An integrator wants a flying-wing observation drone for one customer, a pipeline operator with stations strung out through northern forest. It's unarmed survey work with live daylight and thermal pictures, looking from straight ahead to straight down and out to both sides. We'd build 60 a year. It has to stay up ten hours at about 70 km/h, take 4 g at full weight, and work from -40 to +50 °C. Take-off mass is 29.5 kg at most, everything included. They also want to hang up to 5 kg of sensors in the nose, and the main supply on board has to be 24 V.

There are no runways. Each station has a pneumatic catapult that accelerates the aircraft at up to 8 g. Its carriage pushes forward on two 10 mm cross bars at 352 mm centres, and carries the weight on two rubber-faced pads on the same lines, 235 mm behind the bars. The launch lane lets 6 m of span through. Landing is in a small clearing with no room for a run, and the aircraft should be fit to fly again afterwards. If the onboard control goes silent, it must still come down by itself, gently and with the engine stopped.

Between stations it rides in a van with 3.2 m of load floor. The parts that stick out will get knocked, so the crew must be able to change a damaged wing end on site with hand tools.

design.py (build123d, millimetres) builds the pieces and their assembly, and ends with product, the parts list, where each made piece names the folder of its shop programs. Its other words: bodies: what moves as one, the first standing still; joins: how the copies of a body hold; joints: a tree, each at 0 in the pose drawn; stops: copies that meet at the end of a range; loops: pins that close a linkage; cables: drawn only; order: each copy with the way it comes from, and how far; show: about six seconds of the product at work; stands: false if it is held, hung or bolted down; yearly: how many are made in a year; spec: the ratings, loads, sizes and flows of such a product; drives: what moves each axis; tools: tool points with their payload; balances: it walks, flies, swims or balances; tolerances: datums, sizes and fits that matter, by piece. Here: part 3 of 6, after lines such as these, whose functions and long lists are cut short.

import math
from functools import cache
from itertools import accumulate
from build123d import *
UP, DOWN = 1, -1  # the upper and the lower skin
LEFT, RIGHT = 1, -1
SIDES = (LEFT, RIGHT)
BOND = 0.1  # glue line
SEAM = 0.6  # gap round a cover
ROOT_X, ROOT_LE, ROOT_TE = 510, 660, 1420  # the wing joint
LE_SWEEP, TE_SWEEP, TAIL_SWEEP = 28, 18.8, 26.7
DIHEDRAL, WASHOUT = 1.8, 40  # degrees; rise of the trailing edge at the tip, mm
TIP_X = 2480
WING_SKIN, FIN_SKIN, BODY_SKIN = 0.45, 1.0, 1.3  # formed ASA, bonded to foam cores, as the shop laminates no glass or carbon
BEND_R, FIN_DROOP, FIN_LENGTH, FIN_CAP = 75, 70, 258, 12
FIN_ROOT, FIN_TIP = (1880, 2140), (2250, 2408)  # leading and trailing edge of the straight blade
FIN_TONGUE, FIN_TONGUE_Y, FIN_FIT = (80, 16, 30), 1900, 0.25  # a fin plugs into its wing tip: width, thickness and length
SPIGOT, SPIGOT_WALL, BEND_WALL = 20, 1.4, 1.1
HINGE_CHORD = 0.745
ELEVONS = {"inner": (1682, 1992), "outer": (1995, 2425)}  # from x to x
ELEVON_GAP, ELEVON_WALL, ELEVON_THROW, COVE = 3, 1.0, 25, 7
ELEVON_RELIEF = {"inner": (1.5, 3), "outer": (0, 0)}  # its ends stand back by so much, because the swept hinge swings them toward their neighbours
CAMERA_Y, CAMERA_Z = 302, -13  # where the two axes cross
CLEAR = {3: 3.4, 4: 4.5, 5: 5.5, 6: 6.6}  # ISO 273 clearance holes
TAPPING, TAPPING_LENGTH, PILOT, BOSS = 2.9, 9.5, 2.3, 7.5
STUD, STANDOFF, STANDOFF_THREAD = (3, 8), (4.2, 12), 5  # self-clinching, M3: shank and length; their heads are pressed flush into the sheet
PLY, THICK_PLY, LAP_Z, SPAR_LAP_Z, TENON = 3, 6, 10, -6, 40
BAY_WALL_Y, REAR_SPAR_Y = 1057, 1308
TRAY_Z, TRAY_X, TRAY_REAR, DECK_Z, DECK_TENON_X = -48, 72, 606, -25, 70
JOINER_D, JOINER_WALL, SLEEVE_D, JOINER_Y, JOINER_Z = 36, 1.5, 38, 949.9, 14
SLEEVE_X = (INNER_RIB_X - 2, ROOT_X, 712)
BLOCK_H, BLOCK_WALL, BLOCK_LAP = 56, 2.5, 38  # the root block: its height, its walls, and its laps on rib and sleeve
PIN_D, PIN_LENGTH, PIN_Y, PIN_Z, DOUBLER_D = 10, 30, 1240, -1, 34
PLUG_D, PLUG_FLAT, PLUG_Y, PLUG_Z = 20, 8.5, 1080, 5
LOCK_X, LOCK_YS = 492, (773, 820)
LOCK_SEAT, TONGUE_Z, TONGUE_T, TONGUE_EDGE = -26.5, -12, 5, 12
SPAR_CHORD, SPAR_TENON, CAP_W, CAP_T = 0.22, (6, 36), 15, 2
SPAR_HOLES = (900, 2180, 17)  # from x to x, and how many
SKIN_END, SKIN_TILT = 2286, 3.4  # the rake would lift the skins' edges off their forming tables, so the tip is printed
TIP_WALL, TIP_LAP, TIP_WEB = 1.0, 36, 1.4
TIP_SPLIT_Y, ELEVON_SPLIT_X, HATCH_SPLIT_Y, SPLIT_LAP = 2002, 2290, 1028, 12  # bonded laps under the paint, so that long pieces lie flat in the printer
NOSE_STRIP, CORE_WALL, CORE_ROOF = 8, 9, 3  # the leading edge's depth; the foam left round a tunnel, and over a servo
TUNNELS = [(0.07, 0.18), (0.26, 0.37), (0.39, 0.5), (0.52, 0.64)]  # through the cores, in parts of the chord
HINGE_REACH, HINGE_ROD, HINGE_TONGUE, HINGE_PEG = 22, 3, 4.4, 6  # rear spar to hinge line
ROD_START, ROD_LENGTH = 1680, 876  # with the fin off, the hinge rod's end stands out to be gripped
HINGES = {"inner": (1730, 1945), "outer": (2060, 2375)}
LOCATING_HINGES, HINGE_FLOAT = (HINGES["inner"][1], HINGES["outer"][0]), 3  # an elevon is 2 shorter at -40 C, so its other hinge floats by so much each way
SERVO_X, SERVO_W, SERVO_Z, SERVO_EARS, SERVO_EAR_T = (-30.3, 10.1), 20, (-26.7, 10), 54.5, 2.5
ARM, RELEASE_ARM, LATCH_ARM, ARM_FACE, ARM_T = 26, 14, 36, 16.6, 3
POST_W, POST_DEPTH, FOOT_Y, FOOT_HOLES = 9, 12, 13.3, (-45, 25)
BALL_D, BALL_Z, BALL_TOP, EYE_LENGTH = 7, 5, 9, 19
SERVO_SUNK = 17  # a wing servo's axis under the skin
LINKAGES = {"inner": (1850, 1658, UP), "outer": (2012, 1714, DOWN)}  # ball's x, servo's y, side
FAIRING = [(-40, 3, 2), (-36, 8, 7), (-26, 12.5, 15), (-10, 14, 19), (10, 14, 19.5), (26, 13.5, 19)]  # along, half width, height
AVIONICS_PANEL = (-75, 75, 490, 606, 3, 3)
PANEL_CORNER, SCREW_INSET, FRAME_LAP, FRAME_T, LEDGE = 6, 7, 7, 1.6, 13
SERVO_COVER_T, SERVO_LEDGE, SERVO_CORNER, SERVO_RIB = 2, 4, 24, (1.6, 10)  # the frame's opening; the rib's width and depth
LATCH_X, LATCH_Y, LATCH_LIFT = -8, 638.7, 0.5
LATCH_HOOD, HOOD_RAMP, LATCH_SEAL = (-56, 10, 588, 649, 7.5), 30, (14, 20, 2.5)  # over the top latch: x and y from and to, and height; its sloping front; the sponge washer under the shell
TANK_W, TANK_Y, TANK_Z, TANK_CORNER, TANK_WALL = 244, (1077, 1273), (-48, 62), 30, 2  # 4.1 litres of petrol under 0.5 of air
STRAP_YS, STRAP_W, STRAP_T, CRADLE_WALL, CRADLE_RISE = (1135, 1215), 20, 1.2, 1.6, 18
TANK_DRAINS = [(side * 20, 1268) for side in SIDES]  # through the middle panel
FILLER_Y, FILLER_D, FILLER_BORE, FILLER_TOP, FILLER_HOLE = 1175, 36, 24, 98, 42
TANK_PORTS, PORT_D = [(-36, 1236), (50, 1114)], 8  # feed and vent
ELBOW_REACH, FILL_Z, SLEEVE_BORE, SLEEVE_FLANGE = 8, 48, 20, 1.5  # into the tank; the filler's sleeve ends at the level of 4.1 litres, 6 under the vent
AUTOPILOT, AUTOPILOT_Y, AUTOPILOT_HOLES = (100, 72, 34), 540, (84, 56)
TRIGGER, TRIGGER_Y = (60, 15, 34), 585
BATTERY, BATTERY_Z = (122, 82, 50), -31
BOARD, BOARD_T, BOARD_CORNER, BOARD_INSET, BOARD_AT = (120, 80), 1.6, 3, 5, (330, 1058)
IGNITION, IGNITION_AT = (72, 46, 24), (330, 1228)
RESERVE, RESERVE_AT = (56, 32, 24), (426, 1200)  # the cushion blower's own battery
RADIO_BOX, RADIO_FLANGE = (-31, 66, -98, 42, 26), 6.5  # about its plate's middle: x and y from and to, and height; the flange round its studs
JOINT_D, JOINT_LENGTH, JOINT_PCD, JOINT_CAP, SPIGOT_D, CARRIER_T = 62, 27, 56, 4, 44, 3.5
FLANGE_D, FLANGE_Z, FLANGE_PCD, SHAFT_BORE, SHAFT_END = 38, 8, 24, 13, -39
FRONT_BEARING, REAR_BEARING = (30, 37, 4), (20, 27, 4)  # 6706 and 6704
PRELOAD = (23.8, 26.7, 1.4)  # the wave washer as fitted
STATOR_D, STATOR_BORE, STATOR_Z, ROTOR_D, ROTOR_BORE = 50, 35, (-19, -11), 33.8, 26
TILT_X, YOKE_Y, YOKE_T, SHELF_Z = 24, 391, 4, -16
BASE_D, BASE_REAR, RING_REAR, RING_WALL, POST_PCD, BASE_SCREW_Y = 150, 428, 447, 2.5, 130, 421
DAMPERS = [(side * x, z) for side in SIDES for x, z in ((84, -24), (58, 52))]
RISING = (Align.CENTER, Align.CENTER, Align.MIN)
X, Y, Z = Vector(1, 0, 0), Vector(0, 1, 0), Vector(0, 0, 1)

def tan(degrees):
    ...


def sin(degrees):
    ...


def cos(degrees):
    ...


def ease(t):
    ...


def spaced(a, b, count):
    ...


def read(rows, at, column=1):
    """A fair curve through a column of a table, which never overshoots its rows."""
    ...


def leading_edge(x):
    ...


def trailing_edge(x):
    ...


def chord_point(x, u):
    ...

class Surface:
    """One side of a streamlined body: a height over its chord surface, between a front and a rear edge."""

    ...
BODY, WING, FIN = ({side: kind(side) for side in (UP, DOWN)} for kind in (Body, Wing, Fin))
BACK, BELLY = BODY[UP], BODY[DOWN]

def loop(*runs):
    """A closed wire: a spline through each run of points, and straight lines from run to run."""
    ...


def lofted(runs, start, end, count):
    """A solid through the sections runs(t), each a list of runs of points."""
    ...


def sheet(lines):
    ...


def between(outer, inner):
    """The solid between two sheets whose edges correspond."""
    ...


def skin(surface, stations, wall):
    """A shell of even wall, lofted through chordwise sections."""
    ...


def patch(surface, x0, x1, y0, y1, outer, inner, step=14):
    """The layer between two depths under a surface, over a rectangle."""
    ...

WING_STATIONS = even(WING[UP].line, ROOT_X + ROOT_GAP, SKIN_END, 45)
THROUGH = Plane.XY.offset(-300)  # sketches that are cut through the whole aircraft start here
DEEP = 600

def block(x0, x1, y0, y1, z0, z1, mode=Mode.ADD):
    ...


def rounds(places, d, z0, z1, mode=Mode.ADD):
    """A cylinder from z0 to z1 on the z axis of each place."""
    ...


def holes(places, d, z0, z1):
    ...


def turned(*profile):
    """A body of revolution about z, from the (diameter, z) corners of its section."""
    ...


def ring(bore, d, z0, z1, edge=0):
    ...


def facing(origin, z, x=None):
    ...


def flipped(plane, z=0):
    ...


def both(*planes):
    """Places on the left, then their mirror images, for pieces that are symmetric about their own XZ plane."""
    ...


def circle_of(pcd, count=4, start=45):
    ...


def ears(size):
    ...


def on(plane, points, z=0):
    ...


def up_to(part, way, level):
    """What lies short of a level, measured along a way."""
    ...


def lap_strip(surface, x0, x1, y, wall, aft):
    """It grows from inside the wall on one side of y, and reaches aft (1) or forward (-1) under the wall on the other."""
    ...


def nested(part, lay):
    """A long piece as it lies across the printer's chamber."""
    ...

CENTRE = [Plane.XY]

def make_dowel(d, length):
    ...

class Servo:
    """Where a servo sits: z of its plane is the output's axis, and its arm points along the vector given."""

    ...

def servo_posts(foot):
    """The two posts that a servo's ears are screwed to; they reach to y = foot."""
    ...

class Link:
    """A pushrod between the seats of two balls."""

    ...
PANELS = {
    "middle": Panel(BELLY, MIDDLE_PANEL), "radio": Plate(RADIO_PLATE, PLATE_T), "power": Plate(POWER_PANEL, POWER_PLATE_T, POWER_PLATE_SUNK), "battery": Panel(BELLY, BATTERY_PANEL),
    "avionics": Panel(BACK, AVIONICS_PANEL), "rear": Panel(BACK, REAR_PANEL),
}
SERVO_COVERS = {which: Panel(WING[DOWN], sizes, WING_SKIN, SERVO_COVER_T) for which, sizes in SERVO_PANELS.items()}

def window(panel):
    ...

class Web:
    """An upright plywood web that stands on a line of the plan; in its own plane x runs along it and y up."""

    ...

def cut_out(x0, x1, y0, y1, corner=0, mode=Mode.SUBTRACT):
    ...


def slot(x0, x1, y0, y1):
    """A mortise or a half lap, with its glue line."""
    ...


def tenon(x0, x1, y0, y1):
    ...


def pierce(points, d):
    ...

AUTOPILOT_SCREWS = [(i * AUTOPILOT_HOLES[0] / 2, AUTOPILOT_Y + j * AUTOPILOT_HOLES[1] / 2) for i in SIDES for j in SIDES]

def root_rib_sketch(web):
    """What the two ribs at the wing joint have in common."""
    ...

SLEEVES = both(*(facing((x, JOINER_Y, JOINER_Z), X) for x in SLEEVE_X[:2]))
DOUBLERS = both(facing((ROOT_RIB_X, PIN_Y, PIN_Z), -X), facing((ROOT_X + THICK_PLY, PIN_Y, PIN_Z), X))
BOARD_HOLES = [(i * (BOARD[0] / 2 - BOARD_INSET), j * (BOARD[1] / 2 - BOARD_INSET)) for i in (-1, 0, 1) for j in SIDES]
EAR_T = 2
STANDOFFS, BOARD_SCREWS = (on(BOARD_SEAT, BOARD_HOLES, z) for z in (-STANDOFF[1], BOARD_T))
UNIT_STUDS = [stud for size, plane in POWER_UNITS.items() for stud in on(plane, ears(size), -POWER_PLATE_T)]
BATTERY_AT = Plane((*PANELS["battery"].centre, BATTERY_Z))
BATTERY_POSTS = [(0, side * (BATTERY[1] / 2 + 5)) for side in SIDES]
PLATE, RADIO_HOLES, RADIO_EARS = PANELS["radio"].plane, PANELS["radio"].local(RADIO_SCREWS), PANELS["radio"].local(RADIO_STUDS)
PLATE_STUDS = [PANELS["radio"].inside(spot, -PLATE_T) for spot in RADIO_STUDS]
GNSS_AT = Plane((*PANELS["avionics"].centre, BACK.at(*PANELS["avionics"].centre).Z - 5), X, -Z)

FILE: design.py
def make_middle_panel():
    """The tank is strapped into its cradle, and is lowered out of the body with it."""
    panel, floor, half = PANELS["middle"], TANK_Z[0], TANK_W / 2 - 2
    low, top, way = floor - 36, floor + CRADLE_RISE, STRAP_W / 2 + 0.5
    with BuildPart() as cradle:
        for y, end, side in zip(STRAP_YS, TANK_Y, (-1, 1)):
            block(-half, half, y - way - CRADLE_WALL, y + way + CRADLE_WALL, low, top)
            block(-half, half, y - way, y + way, low, top, Mode.SUBTRACT)
            block(TANK_CORNER - TANK_W / 2, TANK_W / 2 - TANK_CORNER, y - way, y + way, floor - CRADLE_WALL, floor)  # the strap passes under it
            for x in (-half / 2, half / 2):  # these stop the tank fore and aft
                block(x - CRADLE_WALL, x + CRADLE_WALL, y + side * way, end + 2 * side, low, top)
        add(tank_form(-0.02), mode=Mode.SUBTRACT)
        add(panel.layer(-30, 0.7, 0), mode=Mode.SUBTRACT)
        add(panel.cover())
        holes(TANK_DRAINS, 4, low, floor)
    return cradle.part


def make_middle_frame():
    return PANELS["middle"].frame(LEDGE)


def make_power_panel():
    """Both regulators and the ignition unit lie on it in heat paste; in flight it gives their 22 W to the air, some 25 K above it."""
    return PANELS["power"].cover(clinched=((STUD[0], UNIT_STUDS), (STANDOFF[0], STANDOFFS)))


def make_stud():
    return turned((0, 0), (STUD[0], 0), (STUD[0], STUD[1] - 0.36), (STUD[0] - 0.7, STUD[1]), (0, STUD[1]))


def make_standoff():
    (d, length), floor = STANDOFF, STANDOFF[1] - STANDOFF_THREAD
    return turned((0, 0), (d, 0), (d, length - 0.2), (d - 0.4, length), (3, length), (3, floor), (0, floor))


def make_power_frame():
    return PANELS["power"].frame(LEDGE)


def make_power_board():
    with BuildPart() as board:
        with BuildSketch():
            RectangleRounded(*BOARD, BOARD_CORNER)
            pierce(BOARD_HOLES, 3.2)
        extrude(amount=BOARD_T)
    return board.part


def flanged_box(size):
    """A bought unit with a screw ear at each end."""
    with BuildPart() as unit:
        Box(*size, align=RISING)
        fillet(unit.edges().filter_by(Axis.Z), 3)
        with BuildSketch():
            SlotOverall(size[0] + 20, 12)
            pierce(ears(size), CLEAR[3])
        extrude(amount=EAR_T)
    return unit.part


def make_regulator(size):
    with BuildPart() as unit:
        add(flanged_box(size))
        with Locations((0, 0, size[2])), GridLocations(1, 4.4, 1, 7):  # cooling fins
            Box(size[0], 2.4, 8, mode=Mode.SUBTRACT)
    return unit.part


def make_ignition_unit():
    return flanged_box(IGNITION)


def make_reserve_battery():
    return flanged_box(RESERVE)


def make_battery_panel():
    (x, y, _), (length, width, tall) = BATTERY_AT.origin, BATTERY
    with BuildPart() as cradle:
        with BuildSketch(Plane.XY.offset(BATTERY_Z - 14)), Locations((x, y)):
            RectangleRounded(length + 4, width + 4, 3)
            Rectangle(length - 8, width - 8, mode=Mode.SUBTRACT)
        extrude(amount=28)
        block(x - length / 2 - 0.3, x + length / 2 + 0.3, y - width / 2 - 0.3, y + width / 2 + 0.3, BATTERY_Z, 0, Mode.SUBTRACT)
        rounds(on(BATTERY_AT, BATTERY_POSTS), 9, -14, tall)
        holes(on(BATTERY_AT, BATTERY_POSTS), PILOT, tall - 9, tall)
        add(PANELS["battery"].layer(-14, 0.7, 0), mode=Mode.SUBTRACT)
        add(PANELS["battery"].cover())
    return cradle.part


def make_battery_frame():
    return PANELS["battery"].frame(LEDGE)


def make_battery():
    with BuildPart() as battery:
        Box(*BATTERY, align=RISING)
        fillet(battery.edges(), 2)
    return battery.part


def make_battery_bar():
    with BuildPart() as bar:
        with BuildSketch():
            SlotOverall(BATTERY[1] + 28, 20, rotation=90)
            pierce(BATTERY_POSTS, CLEAR[3])
        extrude(amount=PLY)
    return bar.part


def make_radio_plate():
    return PANELS["radio"].cover(RADIO_HOLES, ((STUD[0], PLATE_STUDS),))


def make_radio_frame():
    return PANELS["radio"].frame(LEDGE)


def make_radio():
    """It hangs behind the plate, which is its heat sink."""
    (x0, x1, y0, y1, tall), (left, rear), (right, front) = RADIO_BOX, min(RADIO_EARS), max(RADIO_EARS)
    with BuildPart() as radio:
        block(x0, x1, y0, y1, -tall, 0)
        fillet(radio.edges().filter_by(Axis.Z), 5)
        with BuildSketch():
            cut_out(left - RADIO_FLANGE, right + RADIO_FLANGE, rear - RADIO_FLANGE, front + RADIO_FLANGE, 5, Mode.ADD)
            pierce(RADIO_EARS, CLEAR[3])
        extrude(amount=-EAR_T)
        holes(RADIO_HOLES, 3, -8, 0)
        rounds([facing((x1, y, -14), X) for y in (26, 0, -26, -52)], 9, 0, 8)
    return radio.part


AERIAL_AT, VIDEO_AERIAL_AT = (facing((x, BAY_WALL_Y - PLY - BOND, -5), -Y) for x in (0, -80))
TRIGGER_AT = Plane((0, TRIGGER_Y, TRAY_Z + PLY))


def make_aerial(size):
    with BuildPart() as aerial:
        Box(*size, align=RISING)
    return aerial.part


def make_trigger():
    return flanged_box(TRIGGER)


def make_avionics_cover():
    """Its hood reaches aft over the top latch, and keeps rain and ice off the servo's shaft and the arm's way."""
    (x0, x1, front, rear, tall), panel = LATCH_HOOD, PANELS["avionics"]
    level, edge = BACK.at(LATCH_X, LATCH_Y).Z, AVIONICS_PANEL[3] - SEAM - 1
    with BuildPart() as hood:
        with BuildSketch(Plane.YZ.offset(x0)):
            Polygon((front, level - 4), (rear, level - 4), (rear, level + tall), (front + HOOD_RAMP, level + tall), (front, level - 1), align=None)
        extrude(amount=x1 - x0)
        block(x0 + 2, x1 - 2, front + HOOD_RAMP, rear, level - 4, level + tall - 1.5, Mode.SUBTRACT)
        add(patch(BACK, x0 - 5, x1 + 5, front - 5, rear + 5, 0.5, 9), mode=Mode.SUBTRACT)
        add(patch(BACK, x0 - 4, x1 + 4, edge, rear + 4, -BOND, 5), mode=Mode.SUBTRACT)
        holes(panel.screws, 8, -2, tall)
    with BuildPart() as cover:
        add([panel.cover(), hood.part])
        rounds([GNSS_AT], 36, -3.9, 0)
    return cover.part


def make_latch_seal():
    """Stuck on the top latch's servo; the shell squeezes it to 1.8."""
    bore, d, thick = LATCH_SEAL
    return ring(bore, d, SERVO_Z[1], SERVO_Z[1] + thick)


def make_rear_cover():
    return PANELS["rear"].cover()


def make_rear_frame():
    return PANELS["rear"].frame(LEDGE)


def make_avionics_frame():
    return PANELS["avionics"].frame(LEDGE)


def make_gnss_antenna():
    return turned((0, BOND), (48, BOND), (48, 11), (42, 14), (0, 14))


def make_autopilot():
    with BuildPart() as unit:
        Box(*AUTOPILOT, align=RISING)
        fillet(unit.edges().filter_by(Axis.Z), 4)
        block(-34, 34, -7, 7, AUTOPILOT[2], AUTOPILOT[2] + 8)  # the main connector
        corners = [(x, y - AUTOPILOT_Y) for x, y in AUTOPILOT_SCREWS]
        with Locations(*corners), Locations((0, 0, EAR_T)):
            Box(16, 16, AUTOPILOT[2], align=RISING, mode=Mode.SUBTRACT)
        holes(corners, CLEAR[3], 0, EAR_T)
    return unit.part


# ---------------------------------------------------------------- fuel


def tank_form(wall):
    with BuildPart() as form:
        block(wall - TANK_W / 2, TANK_W / 2 - wall, TANK_Y[0] + wall, TANK_Y[1] - wall, TANK_Z[0] + wall, TANK_Z[1] - wall)
        fillet(form.edges(), TANK_CORNER - wall)
        rounds([(0, FILLER_Y)], FILLER_D - 2 * wall, 0, FILLER_TOP - wall)
        neck = [edge for edge in form.edges().filter_by(GeomType.CIRCLE) if abs(edge.radius - FILLER_D / 2 + wall) < 0.01]
        root, top = sorted(neck, key=lambda edge: edge.arc_center.Z)
        fillet(root, 6 + wall)
        fillet(form.faces().sort_by(Axis.Z)[-1].edges(), 4 - wall)
    return form.part


def make_tank():
    with BuildPart() as tank:
        add(tank_form(0))
        add(tank_form(TANK_WALL), mode=Mode.SUBTRACT)
        holes([(0, FILLER_Y)], FILLER_BORE, FILLER_TOP - 5, FILLER_TOP)
        holes(TANK_PORTS, PORT_D, TANK_Z[1] - 5, TANK_Z[1])
    return tank.part


TANK_ELBOWS = [Plane((*port, TANK_Z[1]), Y, Z) for port in TANK_PORTS]
STRAPS = [facing((0, y, 0), -Y) for y in STRAP_YS]
FILLER_SEAT = BACK.plane(0, FILLER_Y)


def make_filler_sleeve():
    """The vent stays shut under 0.03 bar, so filling stops when the petrol reaches its end: a tenth of the tank is left for it to swell into."""
    fit, lip, end = FILLER_BORE + 0.6, -TANK_WALL - 1, FILL_Z - FILLER_TOP
    outside = [(FILLER_BORE - 1, end), (FILLER_BORE - 1, lip - 6), (FILLER_BORE + 2, lip - 2), (fit, lip), (fit, 0), (FILLER_D, 0), (FILLER_D, SLEEVE_FLANGE)]
    return turned((SLEEVE_BORE, end), *outside, (SLEEVE_BORE, SLEEVE_FLANGE))


def make_filler_cap():
    """A plug whose rubber swells in the sleeve."""
    fit = SLEEVE_BORE + 0.6
    return turned((0, -12), (SLEEVE_BORE - 2, -12), (fit, -9), (fit, 0), (FILLER_D + 2, 0), (FILLER_D + 2, 3), (FILLER_D - 4, 5), (0, 5))


def make_tank_elbow():
    fit, lip = PORT_D + 0.5, -TANK_WALL - 1
    with BuildPart() as elbow:
        add(turned((0, -ELBOW_REACH), (PORT_D - 1, -ELBOW_REACH), (PORT_D - 1, lip - 4), (PORT_D + 1.5, lip - 0.5), (fit, lip), (fit, 0), (13, 0), (13, 2), (8, 2), (8, 10), (0, 10)))
        rounds([facing((0, 0, 6), X)], 4.5, 0, 14)
        holes([facing((0, 0, 6), X)], 3, 0, 14)
        holes(CENTRE, 3.4, -ELBOW_REACH, 8)
    return elbow.part


def make_tank_strap():
    low, high = TANK_Z[0] - CRADLE_WALL, TANK_Z[1]
    with BuildPart() as strap:
        with BuildSketch():
            for grow, mode in ((STRAP_T, Mode.ADD), (0.02, Mode.SUBTRACT)):
                cut_out(-TANK_W / 2 - grow, TANK_W / 2 + grow, low - grow, high + grow, TANK_CORNER + grow, mode)
        extrude(amount=STRAP_W / 2, both=True)
    return strap.part


def make_filler_grommet():
    """It seals the neck to the skin, so that spilt petrol runs off outside."""
    lip, bore, under = FILLER_HOLE + 6, FILLER_D - 0.6, -BODY_SKIN
    return turned((bore, 1.5), (lip - 2, 1.5), (lip, 0), (FILLER_HOLE, 0), (FILLER_HOLE, under), (lip - 2, under), (FILLER_HOLE, under - 2), (bore + 3, under - 2), (bore, under))


# ---------------------------------------------------------------- outer wing, drawn for the left side


def midway(x, y):
    return (WING[UP].at(x, y) + WING[DOWN].at(x, y)) / 2


HINGE_START, HINGE_END = (midway(x, chord_point(x, HINGE_CHORD)) for x in (ELEVONS["inner"][0], SKIN_END))
HINGE_AXIS = (HINGE_END - HINGE_START).normalized()
HINGE_AFT = Z.cross(HINGE_AXIS).normalized()


def on_hinge(x):
    return HINGE_START + HINGE_AXIS * ((x - HINGE_START.X) / HINGE_AXIS.X)


def hinge_plane(x):
    return Plane(on_hinge(x), HINGE_AFT, HINGE_AXIS)


def wing_web(origin, heading, thick=PLY):
    return Web((origin.X, origin.Y), (heading.X, heading.Y), thick, WING, WING_SKIN)


SPAR_START, SPAR_TIP = (Vector(x, chord_point(x, SPAR_CHORD)) for x in (ROOT_X, TIP_X))
WING_SPAR = wing_web(SPAR_START + Z.cross(SPAR_TIP - SPAR_START).normalized() * (PLY / 2), SPAR_TIP - SPAR_START)
REAR_WEB = wing_web(on_hinge(ROOT_X) - HINGE_AFT * (HINGE_REACH + BOND), HINGE_AXIS)
WING_ROOT = wing_web(X * ROOT_X, Y, THICK_PLY)
COVE_X, CORE_X = ELEVONS["inner"][0] - ELEVON_GAP - PLY, (ROOT_X + THICK_PLY + BOND, SKIN_END - TIP_LAP - BOND)
COVE_RIB = wing_web(X * COVE_X, Y)
SPAR_DOUBLER = wing_web(WING_SPAR.plane.offset(-BOND - BLOCK_WALL).origin, WING_SPAR.plane.x_dir, BLOCK_WALL)  # of the root block
TIP_SPAR = wing_web(WING_SPAR.plane.offset(PLY + BOND).origin, WING_SPAR.plane.x_dir, TIP_WEB)  # of the wing tip
BETWEEN_CAPS = (CAP_T + BOND, CAP_T + BOND)
HINGE_BRACKETS = both(*(hinge_plane(x) for stations in HINGES.values() for x in stations))
HINGE_RODS = both(hinge_plane(ROD_START))
FIN_SEAT = Plane(midway(TIP_X, FIN_TONGUE_Y), midway(TIP_X, FIN_TONGUE_Y + 40) - midway(TIP_X, FIN_TONGUE_Y - 40), X)
FIN_FACE = Plane(FIN_SEAT.origin - HINGE_AXIS * (FIN_TONGUE[2] / 2), FIN_SEAT.x_dir, HINGE_AXIS.cross(FIN_SEAT.x_dir))
FIN_SCREWS = both(*on(FIN_FACE, [(side * FIN_TONGUE[0] / 4, 0) for side in SIDES], FIN_TONGUE[1] / 2 + FIN_FIT + TIP_WEB))


def behind(web, x, gap):
    """The point of the plan, at station x, that lies so far behind a web's rear face."""
    face = web.plane.offset(-gap)
    return x, face.origin.Y + (x - face.origin.X) * face.x_dir.Y / face.x_dir.X


def ahead(web, x, gap=BOND):
    return behind(web, x, -web.thick - gap)


def upright(corners, mode, low=THROUGH.origin.Z, high=-THROUGH.origin.Z):
    """A prism over a polygon of the plan."""
    with BuildSketch(Plane.XY.offset(low), mode=Mode.PRIVATE) as plan:
        Polygon(*corners, align=None)
    extrude(plan.sketch, high - low, dir=Z, mode=mode)


def handed(part, hand):
    return part if hand == LEFT else mirror(part, Plane.YZ)


def wing_servo(which):
    x, y, side = LINKAGES[which]
    aft = (WING[side].at(x, y + 1) - WING[side].at(x, y - 1)).normalized()
    plane = Plane(WING[side].at(x, y) - Z * (side * SERVO_SUNK) - X * (ARM_FACE + BALL_Z), aft, X)
    return Servo(plane, plane.y_dir * side)


def horn_seat(which):
    arm = wing_servo(which).arm.x_dir
    return Plane(on_hinge(LINKAGES[which][0]) + arm * ARM - X * BALL_Z, arm, X)


WING_SERVOS = [wing_servo(which) for which in ELEVONS]
WING_SERVOS += [servo.mirrored() for servo in WING_SERVOS]
HORNS, HORN_T = both(*(horn_seat(which) for which in ELEVONS)), 3
WING_LINKS = [Link(servo.ball, horn) for servo, horn in zip(WING_SERVOS, HORNS)]
FAIRINGS = both(*(Plane(p.origin, p.y_dir * side, p.z_dir) for x, y, side in LINKAGES.values() for p in [WING[side].seat(x, y, 26)]))

def elevon_cutout():
    x0, x1 = ELEVONS["inner"][0] - ELEVON_GAP, ELEVONS["outer"][1] + ELEVON_GAP
    return [(x0, on_hinge(x0).Y - COVE), (x1, on_hinge(x1).Y - COVE), (x1, trailing_edge(x1) + 20), (x0, trailing_edge(x0) + 20)]


def arm_slot(which):
    """Wide enough for the arm to be drawn through with its link on."""
    x, y, _ = wing_servo(which).arm.from_local_coords((SERVO_SUNK, 0, ARM_FACE + BALL_TOP / 2))
    with Locations((x, y)):
        RectangleRounded(18, 36, 4)


def wing_openings(side):
    """All that the router cuts out of a wing skin, in plan."""
    with BuildSketch() as openings:
        Polygon(*elevon_cutout(), align=None)
        fillet(openings.vertices(), 2)
        if side == UP:
            arm_slot("inner")
        else:
            for panel in SERVO_COVERS.values():
                window(panel)
    return openings.sketch


@cache
def wing_skin(side):
    with BuildPart() as shell:
        add(skin(WING[side], WING_STATIONS, WING_SKIN))
        extrude(THROUGH * wing_openings(side), DEEP, mode=Mode.SUBTRACT)
    return shell.part


def skin_table(side, hand):
    """The plane that a wing skin lies on in the shop, hollow side down: through its leading edge, x along the middle of its chord."""
    root, tip = (Vector(x, leading_edge(x), (x - ROOT_X) * tan(DIHEDRAL) + side * Surface.seam) for x in (ROOT_X, TIP_X))
    aft = Y + Z * tan(0 if side == UP else SKIN_TILT)
    normal = (tip - root).cross(aft).normalized() * side
    table = Plane((root + tip) / 2, (tip - root).rotate(Axis((0, 0, 0), normal * side), (TE_SWEEP - LE_SWEEP) / 2), normal)
    return both(table)[hand == RIGHT]


def make_left_skin(side):
    return nested(wing_skin(side), skin_table(side, LEFT).location.inverse())


def make_right_skin(side):
    return nested(mirror(wing_skin(side), Plane.YZ), skin_table(side, RIGHT).location.inverse())


def cap_form(side, x0, x1, outer, grow=0):
    half = (CAP_W / 2 + grow) / WING_SPAR.plane.x_dir.X
    depths = (outer, WING_SKIN + BOND + CAP_T + grow)
    return between(*(sheet([[WING[side].at(x, chord_point(x, SPAR_CHORD) + y, depth) for y in spaced(-half, half, 3)] for x in spaced(x0, x1, 8)]) for depth in depths))


@cache
def make_spar_cap(side, hand):
    """A bought carbon strip, bonded to the spar's edge, the cores and the skin."""
    with BuildPart() as cap:
        add(cap_form(side, CORE_X[0], SKIN_END - 2, WING_SKIN + BOND))
    return handed(cap.part, hand)


def crossing(web, other):
    """From where to where along a web another passes through it."""
    rate = web.plane.x_dir.dot(other.plane.z_dir)
    runs = [(b - other.plane.to_local_coords(web.plane.offset(a).origin).Z) / rate for a in (0, web.thick) for b in (0, other.thick)]
    return min(runs), max(runs)


def make_wing_spar():
    """Its tenon stands in the root rib."""
    shoulder = crossing(WING_SPAR, WING_ROOT)[1] + BOND
    with BuildPart() as spar:
        with BuildSketch():
            WING_SPAR.outline(shoulder, WING_SPAR.run(SKIN_END - 4), sunk=BETWEEN_CAPS)
            tenon(WING_SPAR.run(ROOT_X + 0.3), shoulder + 1, *SPAR_TENON)
            slot(0, WING_SPAR.run(CORE_X[0] + TONGUE_EDGE + 1), TONGUE_Z, TONGUE_Z + TONGUE_T)
            for s in spaced(*map(WING_SPAR.run, SPAR_HOLES[:2]), SPAR_HOLES[2]):
                pierce([(s, WING_SPAR.middle(s))], round((WING_SPAR.edge(s, UP) - WING_SPAR.edge(s, DOWN)) / 2))
        extrude(amount=PLY)
    return spar.part


@cache
def make_left_root_block():
    """It doubles the spar between its caps, and ties it to the root rib at one end and to the joiner's sleeve at the other."""
    rib, end = CORE_X[0], SLEEVE_X[2]
    with BuildPart() as root:
        with BuildSketch(SPAR_DOUBLER.plane):
            SPAR_DOUBLER.outline(SPAR_DOUBLER.run(ROOT_X), SPAR_DOUBLER.run(end + BLOCK_LAP), sunk=BETWEEN_CAPS)
        extrude(amount=BLOCK_WALL)
        split(bisect_by=Plane.YZ.offset(rib))
        for x in (rib, end - BLOCK_LAP, end - BLOCK_WALL):
            front = behind(SPAR_DOUBLER, x, -0.5)[1]
            block(x, x + BLOCK_WALL, front, front + BLOCK_LAP if x == rib else JOINER_Y, JOINER_Z - BLOCK_H / 2, JOINER_Z + BLOCK_H / 2)
        collar = [SLEEVES[1].offset(end - BLOCK_LAP - ROOT_X)]
        rounds(collar, SLEEVE_D + 2 * BLOCK_WALL, 0, BLOCK_LAP)
        holes(collar, SLEEVE_D + 2 * BOND, 0, BLOCK_LAP)
        with Locations(*collar):
            add(turned((0, 0), (SLEEVE_D + 2, 0), (SLEEVE_D, 1), (0, 1)), mode=Mode.SUBTRACT)
        tongue_pocket()
    return root.part


def make_right_root_block():
    return mirror(make_left_root_block(), Plane.YZ)


def tongue_pocket():
    block(ROOT_X, CORE_X[0] + TONGUE_EDGE + 1, LOCK_YS[0] - 2 * TONGUE_EDGE, LOCK_YS[1] + 2 * TONGUE_EDGE, TONGUE_Z - 0.3, TONGUE_Z + TONGUE_T + 0.3, Mode.SUBTRACT)


@cache
def wing_filling():
    """All that lies between a wing's skins."""
    return between(*(sheet([WING[side].line(x, WING_SKIN + BOND) for x in WING_STATIONS]) for side in (UP, DOWN)))


def tunnel(shares):
    stations = (ROOT_X, SKIN_END)
    return Solid.make_loft([loop(*([WING[side].at(x, chord_point(x, u), CORE_WALL)] for side in (UP, DOWN) for u in shares[::side])) for x in stations], ruled=True)


def nose_line(gap=0):
    return [(x, leading_edge(x) + NOSE_STRIP + gap) for x in CORE_X]


@cache
def make_nose_strip(hand):
    """Both skins are bonded to it, and so close the torsion box."""
    with BuildPart() as strip:
        add(wing_filling())
        upright(nose_line() + nose_line(-20)[::-1], Mode.INTERSECT)
    return handed(strip.part, hand)


def core(outline, tunnels):
    with BuildPart() as foam:
        add(wing_filling())
        upright(outline, Mode.INTERSECT)
        for side in (UP, DOWN):
            add(cap_form(side, ROOT_X, SKIN_END, -2, BOND), mode=Mode.SUBTRACT)
        for shares in tunnels:
            add(tunnel(shares), mode=Mode.SUBTRACT)
        tongue_pocket()
    return foam.part


@cache
def nose_core():
    return core(nose_line(BOND) + [ahead(WING_SPAR, x) for x in CORE_X[::-1]], TUNNELS[:1])


@cache
def rear_core():
    (root, tip), step, cove, sleeve = CORE_X, SLEEVE_X[2] + BLOCK_LAP + 2, COVE_X - BOND, SLEEVE_X[2] + 1
    outline = [behind(SPAR_DOUBLER, root, BOND), behind(SPAR_DOUBLER, step, BOND), behind(WING_SPAR, step, BOND), behind(WING_SPAR, tip, BOND), ahead(REAR_WEB, tip), ahead(REAR_WEB, cove)]
    with BuildPart() as foam:
        add(core(outline + [(x, trailing_edge(x) + 5) for x in (cove, root)], TUNNELS[1:]))
        block(ROOT_X, sleeve, ROOT_LE, JOINER_Y + BLOCK_H / 2, JOINER_Z - BLOCK_H / 2 - 0.5, JOINER_Z + BLOCK_H / 2 + 0.5, Mode.SUBTRACT)
        block(ROOT_X, root + 50, PLUG_Y - 50, PLUG_Y + PLUG_D, PLUG_Z - 0.8 * PLUG_D, PLUG_Z + 0.8 * PLUG_D, Mode.SUBTRACT)
        holes(DOUBLERS[1:2], DOUBLER_D + 1, 0, PIN_LENGTH / 2 - 4)
        for panel in SERVO_COVERS.values():
            x0, x1, y0, y1 = panel.sizes[:4]
            add(panel.layer(-5, SERVO_COVER_T + FRAME_T + BOND, FRAME_LAP + 0.5), mode=Mode.SUBTRACT)
            roof = [[WING[UP].at(x, y, WING_SKIN + CORE_ROOF) for y in spaced(y0 - 2, y1 + 2, 4)] for x in (x0 - 2, x1 + 2)]
            with BuildPart(mode=Mode.SUBTRACT):
                add(between(*(sheet([[point - Z * drop for point in line] for line in roof]) for drop in (0, 80))))
                add(panel.prism(), mode=Mode.INTERSECT)
        with BuildSketch(THROUGH):
            arm_slot("inner")
        extrude(amount=DEEP, mode=Mode.SUBTRACT)
    return foam.part


def make_nose_core(hand):
    return handed(nose_core(), hand)


def make_rear_core(hand):
    return handed(rear_core(), hand)


def make_rear_web():
    """Its holes line the hinge brackets up, and its end reaches into the wing tip."""
    step, in_tip = REAR_WEB.run(SKIN_END - 2), TIP_WALL - WING_SKIN
    with BuildPart() as web:
        with BuildSketch():
            REAR_WEB.outline(REAR_WEB.run(COVE_X), step)
            REAR_WEB.outline(step - 1, REAR_WEB.run(ELEVONS["outer"][1]), sunk=(in_tip, in_tip))
            pierce([tuple(REAR_WEB.plane.to_local_coords(on_hinge(x)))[:2] for stations in HINGES.values() for x in stations], HINGE_PEG + 2 * BOND)
        extrude(amount=PLY)
    return web.part


def make_wing_root_rib():
    with BuildPart() as rib:
        with BuildSketch():
            root_rib_sketch(WING_ROOT)
            slot(*crossing(WING_ROOT, WING_SPAR), *SPAR_TENON)
        extrude(amount=THICK_PLY)
    return rib.part


def make_cove_rib():
    """Closes the core beside the inner elevon."""
    with BuildPart() as rib:
        with BuildSketch():
            COVE_RIB.outline(crossing(COVE_RIB, REAR_WEB)[1] + BOND, trailing_edge(COVE_X) - 12)
        extrude(amount=PLY)
    return rib.part


def wing_section(x, depth, short=0):
    upper, lower = (WING[side].line(x, depth, short) for side in (UP, DOWN))
    return [upper[:0:-1] + [(upper[0] + lower[0]) / 2] + lower[1:]]


def fin_tongue(grow, start=0):
    """It runs along the hinge rod, from so far beyond the wing tip's end."""
    width, thick, length = FIN_TONGUE
    with BuildPart() as tongue:
        with BuildSketch(Plane(FIN_SEAT.origin + HINGE_AXIS * start, FIN_SEAT.x_dir, X)):
            RectangleRounded(width + 2 * grow, thick + 2 * grow, 4 + grow)
        extrude(amount=start + length + abs(grow), dir=-HINGE_AXIS)
    return tongue.part


@cache
def wing_tip():
    """Its spigot is bonded under the skins and its web to the spar; the web runs on to the fin's socket."""
    start, lap, band, end, cove = SKIN_END + BOND, SKIN_END - TIP_LAP, SKIN_END + 8, TIP_X - BOND, ELEVONS["outer"][1] + ELEVON_GAP
    half, slant = FIN_TONGUE[0] / 2 + FIN_FIT + TIP_WEB / 2, HINGE_AXIS * (FIN_TONGUE[2] + 2)
    mouths = [FIN_SEAT.from_local_coords((side * half, 0)) for side in (-1, 1)]

    def sleeve(x0, x1, depth):
        return Solid.make_loft([loop(*wing_section(x, depth, 60)) for x in (x0, x1)], ruled=True)

    def wall(*points):
        upright([(x, y - TIP_WEB * 0.6) for x, y, *_ in points] + [(x, y + TIP_WEB * 0.6) for x, y, *_ in points[::-1]], Mode.SUBTRACT)

    with BuildPart() as room:
        add(lofted(lambda x: wing_section(x, TIP_WALL, 10), SKIN_END, end - TIP_WEB, 9))
        upright([(lap, 0), (band, 0), ahead(REAR_WEB, band, 1), ahead(REAR_WEB, lap, 1)], Mode.SUBTRACT)
        add(sleeve(lap - 1, band + 1, WING_SKIN + BOND + TIP_WALL))
        wall(*(behind(TIP_SPAR, x, -TIP_WEB / 2) for x in (start, band + 4)), mouths[0] - slant, mouths[0])
        wall(mouths[1] - slant, mouths[1])
        block(cove, cove + TIP_WEB, ahead(REAR_WEB, cove)[1], trailing_edge(TIP_X), 0, DEEP, Mode.SUBTRACT)
        add(fin_tongue(FIN_FIT + TIP_WEB), mode=Mode.SUBTRACT)
        holes(FIN_SCREWS[:2], 9, -1, 20)
        holes([hinge_plane(cove + 0.7)], 8, 0, 70)
    with BuildPart() as lip:  # it leaves room for the caps, and stops at the rear web
        add(sleeve(lap, start + 0.01, WING_SKIN + BOND))
        upright([behind(WING_SPAR, x, side * (CAP_W / 2 + 4) - PLY / 2) for side in SIDES for x in (lap - 1, start + 1)[::side]], Mode.SUBTRACT)
        upright([ahead(REAR_WEB, x, 1) for x in (lap - 1, start + 1)] + [(x, trailing_edge(x)) for x in (start + 1, lap - 1)], Mode.SUBTRACT)
    with BuildPart() as tip:
        add(lofted(lambda x: wing_section(x, 0), start, end, 9))
        add(lip.part)
        add(room.part, mode=Mode.SUBTRACT)
        with BuildSketch(TIP_SPAR.plane):
            TIP_SPAR.outline(TIP_SPAR.run(lap), TIP_SPAR.run(start + 2), sunk=BETWEEN_CAPS)
        extrude(amount=TIP_WEB)
        upright(elevon_cutout(), Mode.SUBTRACT)
        add(fin_tongue(FIN_FIT, 1), mode=Mode.SUBTRACT)
        holes(FIN_SCREWS[:2], 6.2, 0, 20)
        holes(FIN_SCREWS[:2], CLEAR[3], -TIP_WEB - 1, 0)
        holes([hinge_plane(cove)], HINGE_ROD + 0.3, -5, 70)
    return tip.part


TIP_LAY = (-5, 0, -14)


def tip_lay(hand):
    a, b, c = TIP_LAY
    return Rot(a, hand * b, hand * c)


def make_wing_tip(hand):
    clear = TIP_WEB + 0.5
    with BuildPart() as tip:
        add(up_to(wing_tip(), Y, TIP_SPLIT_Y))
        for side in (UP, DOWN):
            add(lap_strip(WING[side], ELEVONS["outer"][1] + ELEVON_GAP + clear, TIP_X - clear, TIP_SPLIT_Y, TIP_WALL, 1))
    return nested(handed(tip.part, hand), tip_lay(hand))


def make_tip_tail(hand):
    """The trailing edge between the outer elevon and the fin."""
    return handed(up_to(wing_tip(), -Y, -TIP_SPLIT_Y - BOND), hand)


def make_hinge_bracket():
    with BuildPart() as bracket:
        with BuildSketch():
            Circle(4)
            Polygon((-HINGE_REACH, -7), (0, -4), (0, 4), (-HINGE_REACH, 7), align=None)
            pierce([(0, 0)], HINGE_ROD + 0.3)
        extrude(amount=HINGE_TONGUE / 2, both=True)
        chamfer(bracket.edges().filter_by(GeomType.CIRCLE).group_by(SortBy.RADIUS)[0], 0.6)
        block(-HINGE_REACH, 2 - HINGE_REACH, -7, 7, -14, 14)
        with Locations(facing((-HINGE_REACH, 0, 0), -X)):
            add(turned((0, 0), (HINGE_PEG, 0), (HINGE_PEG, PLY - 0.5), (HINGE_PEG - 1, PLY), (0, PLY)))
    return bracket.part


def make_hinge_rod():
    return make_dowel(HINGE_ROD, ROD_LENGTH)


def elevon_section(x, wall):
    """Round about the hinge line in front, the wing's own aerofoil behind."""
    hinge = on_hinge(x)
    r = (WING[UP].at(x, hinge.Y) - WING[DOWN].at(x, hinge.Y)).Z / 2 - 0.6 - wall
    ys = spaced(hinge.Y + 12, trailing_edge(x) - 8 * wall, 6)
    nose = [hinge + Vector(0, -r * sin(a) / HINGE_AXIS.X, r * cos(a)) for a in spaced(0, 180, 9)]
    return loop([WING[UP].at(x, y, wall) for y in ys[::-1]], nose, [WING[DOWN].at(x, y, wall) for y in ys])


def elevon_form(which, wall):
    (x0, x1), (inboard, outboard) = ELEVONS[which], ELEVON_RELIEF[which]
    return Solid.make_loft([elevon_section(x, wall) for x in (x0 + inboard + 2 * wall, x1 - outboard - 2 * wall)], ruled=True)


def hinge_slot(x, wall):
    """It flares inboard, so that the elevon can be drawn out aft between its neighbours."""
    half = HINGE_TONGUE / 2 + 0.3 + wall + (0 if x in LOCATING_HINGES else HINGE_FLOAT)
    with BuildPart() as cutter:
        with BuildSketch(Plane.XZ):
            Polygon((6 + wall, -half), (6 + wall, half), (-30, half), (-30, -half - 12), (-3, -half), align=None)
        extrude(amount=30, both=True)
    return hinge_plane(x) * cutter.part


@cache
def elevon(which):
    (x0, x1), side = ELEVONS[which], LINKAGES[which][2]
    seat = horn_seat(which)
    with BuildPart() as room:
        add(elevon_form(which, ELEVON_WALL))
        add([hinge_slot(x, 2.2) for x in HINGES[which]], mode=Mode.SUBTRACT)
        for x in (seat.origin.X - HORN_T / 2, (x0 + 2 * x1) / 3):  # ribs
            block(x - 1, x + 1, 1500, 2200, 0, 200, Mode.SUBTRACT)
    with BuildPart() as flap:
        add(elevon_form(which, 0))
        add(room.part, mode=Mode.SUBTRACT)
        with BuildSketch(seat):  # the horn
            Circle(4.5)
            Polygon(*[(u, -v * side) for u, v in ((0, -4.4), (-7, 1), (-12, 5), (-17, 5), (-17, 28), (-13, 28), (3, 3.3))][::side], align=None)
            pierce([(0, 0)], 3.2)
        extrude(amount=-HORN_T)
        add([hinge_slot(x, 0) for x in HINGES[which]], mode=Mode.SUBTRACT)
        holes([hinge_plane(x0)], HINGE_ROD + 0.3, -20, 520)
        vents = [midway(x, on_hinge(x).Y + 34) for x in (x0, x1)]  # the powder's way out
        holes([facing(vents[0], (vents[1] - vents[0]).normalized(), Z.cross(vents[1] - vents[0]))], 8, -20, 520)
    return flap.part


ELEVON_LAYS = {"inner": (-3, 3, 71), "outer": (-3, 3, 69)}


def elevon_lay(which, side):
    a, b, c = ELEVON_LAYS[which]
    return Rot(a, side * b, side * c)


@cache
def outer_elevon():
    """Its end is bonded onto the spigot."""
    def stretch(wall, x0, x1):
        return up_to(up_to(elevon_form("outer", wall), X, ELEVON_SPLIT_X + x1), -X, -ELEVON_SPLIT_X - x0)

    with BuildPart() as spigot:
        add(stretch(ELEVON_WALL + BOND, -2, SPLIT_LAP))
        add(stretch(ELEVON_WALL / 2, -4, -BOND))
        add(stretch(2 * ELEVON_WALL + BOND, -5, SPLIT_LAP + 1), mode=Mode.SUBTRACT)
    with BuildPart() as flap:
        add(up_to(elevon("outer"), X, ELEVON_SPLIT_X))
        add(spigot.part)
    return flap.part


def make_elevon(which, hand):
    return nested(handed(outer_elevon() if which == "outer" else elevon(which), hand), elevon_lay(which, hand))


def make_elevon_end(hand):
    return handed(up_to(elevon("outer"), -X, -ELEVON_SPLIT_X - BOND), hand)


@cache
def make_left_servo_cover(which):
    """Two webs lead the servo's torque into a rim, which runs close past the four screws."""
    panel, side, (rib, deep) = SERVO_COVERS[which], LINKAGES[which][2], SERVO_RIB
    foot, rim = -39 if side == UP else -20, SERVO_LEDGE + 0.4
    with BuildPart() as stand:
        add(servo_posts(foot))
        for z in (-POST_DEPTH, -rib):
            block(-60, 40, -SERVO_W / 2 - 0.3, foot, z, z + rib)
    with BuildPart() as cover:
        add(panel.layer(0.3, deep if side == UP else deep / 2, 0))
        add(panel.prism(-rim - rib, SERVO_CORNER - rib), mode=Mode.SUBTRACT)
        add(wing_servo(which).plane * stand.part)
        add(panel.prism(-rim, SERVO_CORNER), mode=Mode.INTERSECT)
        add(panel.layer(-20, 0.6, 0), mode=Mode.SUBTRACT)
        add(panel.cover())
        if side == DOWN:
            with BuildSketch(THROUGH):
                arm_slot(which)
            extrude(amount=DEEP, mode=Mode.SUBTRACT)
    return cover.part


def make_right_servo_cover(which):
    return mirror(make_left_servo_cover(which), Plane.YZ)


@cache
def make_left_servo_frame(which):
    with BuildPart() as frame:
        add(SERVO_COVERS[which].frame(SERVO_LEDGE, SERVO_CORNER))
    return frame.part


def make_right_servo_frame(which):
    return mirror(make_left_servo_frame(which), Plane.YZ)


def fairing_form(wall):
    def runs(x):
        width, height = (read(FAIRING, x, column) - 1.2 * wall for column in (1, 2))
        return [[Vector(x + wall, width * cos(a), (height + wall) * sin(a) - wall) for a in spaced(0, 180, 11)]]

    return lofted(runs, FAIRING[0][0] + 3 * wall, FAIRING[-1][0], 12)


def make_fairing():
    with BuildPart() as fairing:
        add(fairing_form(0))
        add(fairing_form(1), mode=Mode.SUBTRACT)
    return fairing.part


# ---------------------------------------------------------------- tip fins


def bend_plane(angle):
    """The fin's own axes, so many degrees round the bend: x along the span, z out of the upper skin."""
    z = WING[UP].chord_z(TIP_X, WING[UP].front(TIP_X))
    return Plane((TIP_X + BEND_R * sin(angle), 0, z - BEND_R + BEND_R * cos(angle)), (cos(angle), 0, -sin(angle)), (sin(angle), 0, cos(angle)))


FIN_PLANE = bend_plane(FIN_DROOP)
FIN_PLANES = [FIN_PLANE, flipped(both(FIN_PLANE)[1])]


def bend_section(t, wall):
    """From the wing's tip section at t = 0 to the blade's root section at 1."""
    plane, runs = bend_plane(FIN_DROOP * t), []
    for side in (UP, DOWN):
        wing = [p - bend_plane(0).origin for p in WING[side].line(TIP_X, wall, short=10 * wall)]
        blade = FIN[side].line(0, wall, short=10 * wall)
        runs.append([plane.from_local_coords((0, a.Y + (b.Y - a.Y) * t + 2 * wall * (k < 4) * (1 - k / 4), a.Z + (b.Z - a.Z) * ease(t))) for k, (a, b) in enumerate(zip(wing, blade))])
    return loop(runs[0][:0:-1] + [(runs[0][0] + runs[1][0]) / 2] + runs[1][1:])


def spigot(x0, x1, wall=0):
    """What fits between a fin's skins or, given its wall."""
    nose, tail = (4, 44) if wall else (2, 30)
    sections = [loop(*(FIN[side].line(x, FIN_SKIN + BOND + wall, tail)[nose:][::-side] for side in (UP, DOWN))) for x in (x0, x1)]
    return Solid.make_loft(sections, ruled=True)


@cache
def make_left_fin_root():
    """Two screws hold its tongue in the wing tip, so that a damaged fin is changed; it also keeps the hinge rod in."""
    rod_end, webs = [HINGE_RODS[0].offset(ROD_LENGTH + 0.5)], [FIN_TONGUE_Y + side * (FIN_TONGUE[0] - SPIGOT_WALL) / 2 for side in SIDES]
    with BuildPart() as room:
        add(Solid.make_loft([bend_section(t, BEND_WALL) for t in spaced(0.02, 0.98, 7)]))
        add(FIN_PLANE * spigot(-4, SPIGOT + 1, SPIGOT_WALL))
        for y in webs:
            block(TIP_X, TIP_X + BEND_R * 0.7, y - SPIGOT_WALL / 2, y + SPIGOT_WALL / 2, 0, DEEP, Mode.SUBTRACT)
        add(fin_tongue(-2, 3))
        holes(FIN_SCREWS[:2], BOSS, -FIN_TONGUE[1] - 2, 0)
        holes(rod_end, 8, -30, 2)
    with BuildPart() as root:
        add(Solid.make_loft([bend_section(t, 0) for t in spaced(0, 1, 7)]))
        add(fin_tongue(0, 0.5))
        chamfer(root.faces().sort_by(Axis.X)[0].edges(), 0.8)
        add(FIN_PLANE * spigot(-0.01, SPIGOT))
        add(room.part, mode=Mode.SUBTRACT)
        holes(FIN_SCREWS[:2], PILOT, -TAPPING_LENGTH - 2, 0)
        holes(rod_end, HINGE_ROD + 0.4, -30, 0)
        holes([facing(midway(TIP_X, webs[1]) + X * 12, Y)], 6, -2, 2)  # the powder's way out
    return root.part


def make_right_fin_root():
    return mirror(make_left_fin_root(), Plane.YZ)


def make_fin_skin(side):
    with BuildPart() as shell:
        add(skin(FIN[side], (BOND, FIN_LENGTH - BOND), FIN_SKIN))
    return shell.part


def make_fin_core():
    with BuildPart() as foam:
        add(between(*(sheet([FIN[side].line(x, FIN_SKIN + BOND, 8)[1:] for x in (SPIGOT + BOND, FIN_LENGTH - SPIGOT - BOND)]) for side in (UP, DOWN))))
    return foam.part


def make_fin_tip():
    def section(angle):
        x, middle = FIN_LENGTH + FIN_CAP * sin(angle), sum(FIN_TIP) / 2 + 3 * FIN_CAP * (1 - cos(angle))
        runs = [[Vector(x, middle + (p.Y - sum(FIN_TIP) / 2) * (0.55 + 0.45 * cos(angle)), p.Z * cos(angle)) for p in FIN[side].line(FIN_LENGTH)] for side in (UP, DOWN)]
        return loop(runs[0][:0:-1] + [(runs[0][0] + runs[1][0]) / 2] + runs[1][1:])

    with BuildPart() as tip:
        add(Solid.make_loft([section(angle) for angle in spaced(0, 68, 5)]))
        add(spigot(FIN_LENGTH - SPIGOT, FIN_LENGTH + 0.01))
        add(spigot(FIN_LENGTH - SPIGOT - 1, FIN_LENGTH - 1, SPIGOT_WALL), mode=Mode.SUBTRACT)
    return tip.part


# ---------------------------------------------------------------- camera gimbal

HEAD = Plane((0, CAMERA_Y, CAMERA_Z))
CRADLE = Plane(HEAD.origin, X, -Y)  # stowed: the cameras look along its -y, at the shut side of the head
PAN = facing((0, YOKE_Y + FLANGE_Z, CAMERA_Z), -Y)
TILT = facing((TILT_X + FLANGE_Z, CAMERA_Y, CAMERA_Z), -X, Z)
JOINTS = [PAN, TILT]
JOINT_HOLES, FLANGE_HOLES, BASE_POSTS = circle_of(JOINT_PCD), circle_of(FLANGE_PCD), circle_of(POST_PCD)
CAP_Z = -JOINT_LENGTH - JOINT_CAP
LEAD_HOLE = (0, 21)
THREAD_Z = (CAP_Z - 4.5, CAP_Z)


def make_joint_housing():
    seat, wide = FRONT_BEARING[1:]
    bore, end = STATOR_D + 0.05, -JOINT_LENGTH
    outside = [(SPIGOT_D - 1, 2.5), (SPIGOT_D, 2), (SPIGOT_D, 0), (JOINT_D - 1, 0), (JOINT_D, -0.5), (JOINT_D, end + 0.5), (JOINT_D - 1, end)]
    inside = [(bore + 1, end), (bore, end + 0.5), (bore, STATOR_Z[1]), (bore - 1.65, STATOR_Z[1]), (bore - 1.65, -wide - 2), (seat - 2, -wide - 2), (seat - 2, -wide), (seat, -wide), (seat, 0), (seat + 2, 1), (seat + 2, 2.5)]
    with BuildPart() as housing:
        add(turned(*outside, *inside))
        holes(JOINT_HOLES, 2.5, end, 0)
        holes(JOINT_HOLES, 3, -8.5, 0)
        holes(JOINT_HOLES, 3, end, end + 8.5)
    return housing.part


def make_joint_cap():
    """The rear bearing slides in it, against the wave washer."""
    seat, face = REAR_BEARING[1], -JOINT_LENGTH
    floor, hub, lip = face + PRELOAD[2], face + 2.8, PRELOAD[0] + 0.2
    inner = [(lip, hub), (seat + 4, hub), (seat + 4, face + 2), (STATOR_D - 1, face + 2), (STATOR_D, face + 1.5), (STATOR_D, face)]
    with BuildPart() as cap:
        add(turned(*inner, (JOINT_D, face), (JOINT_D, CAP_Z + 0.5), (JOINT_D - 1, CAP_Z), (seat + 1, CAP_Z), (seat, CAP_Z + 0.5), (seat, floor), (lip, floor)))
        holes(JOINT_HOLES, CLEAR[3], CAP_Z, face)
        holes([LEAD_HOLE], 5, CAP_Z, face + 2)
    return cap.part


def make_wave_washer():
    """Three waves and a gap; it is drawn 0.2 into the bearing's outer ring."""
    bore, d, fitted = PRELOAD
    strip, rise = 0.3, (fitted + 0.2 - 0.3) / 2
    faces = (sheet([[Vector(r * cos(a), r * sin(a), fitted - z - rise * (1 + cos(3 * a))) for a in spaced(5, 355, 71)] for r in (bore / 2, d / 2)]) for z in (0, strip))
    with BuildPart() as washer:
        add(between(*faces))
    return washer.part


def make_lead_grommet():
    inner = 2 - JOINT_LENGTH
    return turned((3.5, CAP_Z - 1), (8, CAP_Z - 1), (8, CAP_Z), (5.3, CAP_Z), (5.3, inner), (6, inner + 0.3), (4.4, inner + 1.4), (3.5, inner + 1.4))


def make_joint_shaft():
    """The nut draws the rear bearing's inner ring against a shoulder, so that its force passes through no balls."""
    front, rear, rotor = FRONT_BEARING[0], REAR_BEARING[0], ROTOR_BORE - 0.03
    first, last = STATOR_Z[1] + 2, STATOR_Z[0] - 2
    with BuildPart() as shaft:
        add(turned(
            (SHAFT_BORE, FLANGE_Z), (FLANGE_D - 1, FLANGE_Z), (FLANGE_D, FLANGE_Z - 0.5), (FLANGE_D, 1.5), (front + 2, 1.5), (front + 2, 0), (front, 0), (front, first + 0.5), (front - 1, first),
            (rotor, first), (rotor, last + 0.5), (rotor - 1, last), (rear + 2, last), (rear + 2, -JOINT_LENGTH), (rear, -JOINT_LENGTH),
            (rear, THREAD_Z[0] + 0.5), (rear - 1, THREAD_Z[0]), (rear - 2, THREAD_Z[0]), (rear - 2, SHAFT_END + 0.5), (rear - 3, SHAFT_END), (SHAFT_BORE, SHAFT_END),
        ))
        holes(FLANGE_HOLES, 3, FLANGE_Z - 7.5, FLANGE_Z)
        holes(FLANGE_HOLES, 2.5, FLANGE_Z - 10, FLANGE_Z)
    return shaft.part


def make_bearing_ring(sizes, outer):
    bore, d, wide = sizes
    middle = (bore + d) / 2
    return ring(middle + 0.06, d, 0, wide, 0.3) if outer else ring(bore, middle - 0.06, 0, wide, 0.3)


def make_stator():
    (low, top), coil = STATOR_Z, (STATOR_BORE + 2.6, STATOR_D - 3.2)
    with BuildPart() as stator:
        add(ring(STATOR_BORE, STATOR_D, low, top, 0.3))
        add(ring(*coil, low - 4, top + 4))
        for z in (low - 4, top + 4):
            with Locations((0, 0, z)), PolarLocations(sum(coil) / 4, 18):
                Box(7, 0.8, 6, mode=Mode.SUBTRACT)
    return stator.part


def make_rotor():
    with BuildPart() as rotor:
        add(ring(ROTOR_BORE, ROTOR_D, STATOR_Z[0] - 2, STATOR_Z[1] + 2, 0.3))
        with Locations((0, 0, sum(STATOR_Z) / 2)), PolarLocations(ROTOR_D / 2, 20):
            Box(4, 0.5, 12, mode=Mode.SUBTRACT)
    return rotor.part


def make_shaft_nut():
    bore = REAR_BEARING[0]
    with BuildPart() as nut:
        add(turned((bore, CAP_Z - 1), (bore + 0.4, CAP_Z - 1), (bore + 0.4, CAP_Z), (bore + 2.6, CAP_Z), (bore + 2.6, CAP_Z - 0.6), (bore + 9, CAP_Z - 0.6), (bore + 9, CAP_Z - 4), (bore, CAP_Z - 4)))
        with Locations((0, 0, CAP_Z - 2)), PolarLocations(bore / 2 + 4.5, 4):
            Box(3, 3, 6, mode=Mode.SUBTRACT)
    return nut.part


def make_encoder_ring():
    return ring(REAR_BEARING[0] - 1.95, 29, SHAFT_END + 0.5, THREAD_Z[0], 0.3)


def make_encoder_reader():
    with BuildPart() as reader:
        block(-6, 6, -21, -15, SHAFT_END + 1, CAP_Z - BOND)
    return reader.part


RING_Z = PAN.origin.Y - RING_REAR
SLIP_Z, SLIP_HOLES, EAR = RING_Z - 3, [(side * 10, 0) for side in SIDES], 4.5
BASE_SCREW = facing((0, -BASE_D / 2, PAN.origin.Y - BASE_SCREW_Y), -Y)
CONTROLLER, PAN_DRIVE = (44, 26, 10), Plane((0, 51, RING_Z + RING_WALL + 6))


def make_slip_ring():
    with BuildPart() as body:
        add(turned((0, SLIP_Z - 1.5), (27, SLIP_Z - 1.5), (27, SLIP_Z), (12.4, SLIP_Z), (12.4, -24), (5.2, -24), (5.2, -27), (0, -27)))
        holes(SLIP_HOLES, CLEAR[3], SLIP_Z - 2, SLIP_Z)
    return body.part


def make_slip_ring_rotor():
    return turned((0, -26.8), (5, -26.8), (5, -23), (SHAFT_BORE - 0.2, -23), (SHAFT_BORE - 0.2, -18), (0, -18))


def make_gimbal_base():
    rear = PAN.origin.Y - BASE_REAR
    with BuildPart() as base:
        add(turned((SPIGOT_D + 0.05, CARRIER_T), (BASE_D - 2, CARRIER_T), (BASE_D, CARRIER_T - 1), (BASE_D, rear), (BASE_D - 4, rear), (BASE_D - 4, 0), (SPIGOT_D + 1, 0), (SPIGOT_D + 0.05, 0.5)))
        holes(JOINT_HOLES + BASE_POSTS, CLEAR[3], 0, CARRIER_T)
        holes([BASE_SCREW], CLEAR[3], -3, 1)
    return base.part


DAMPER_SPOTS = [(x, z - CAMERA_Z) for x, z in DAMPERS]
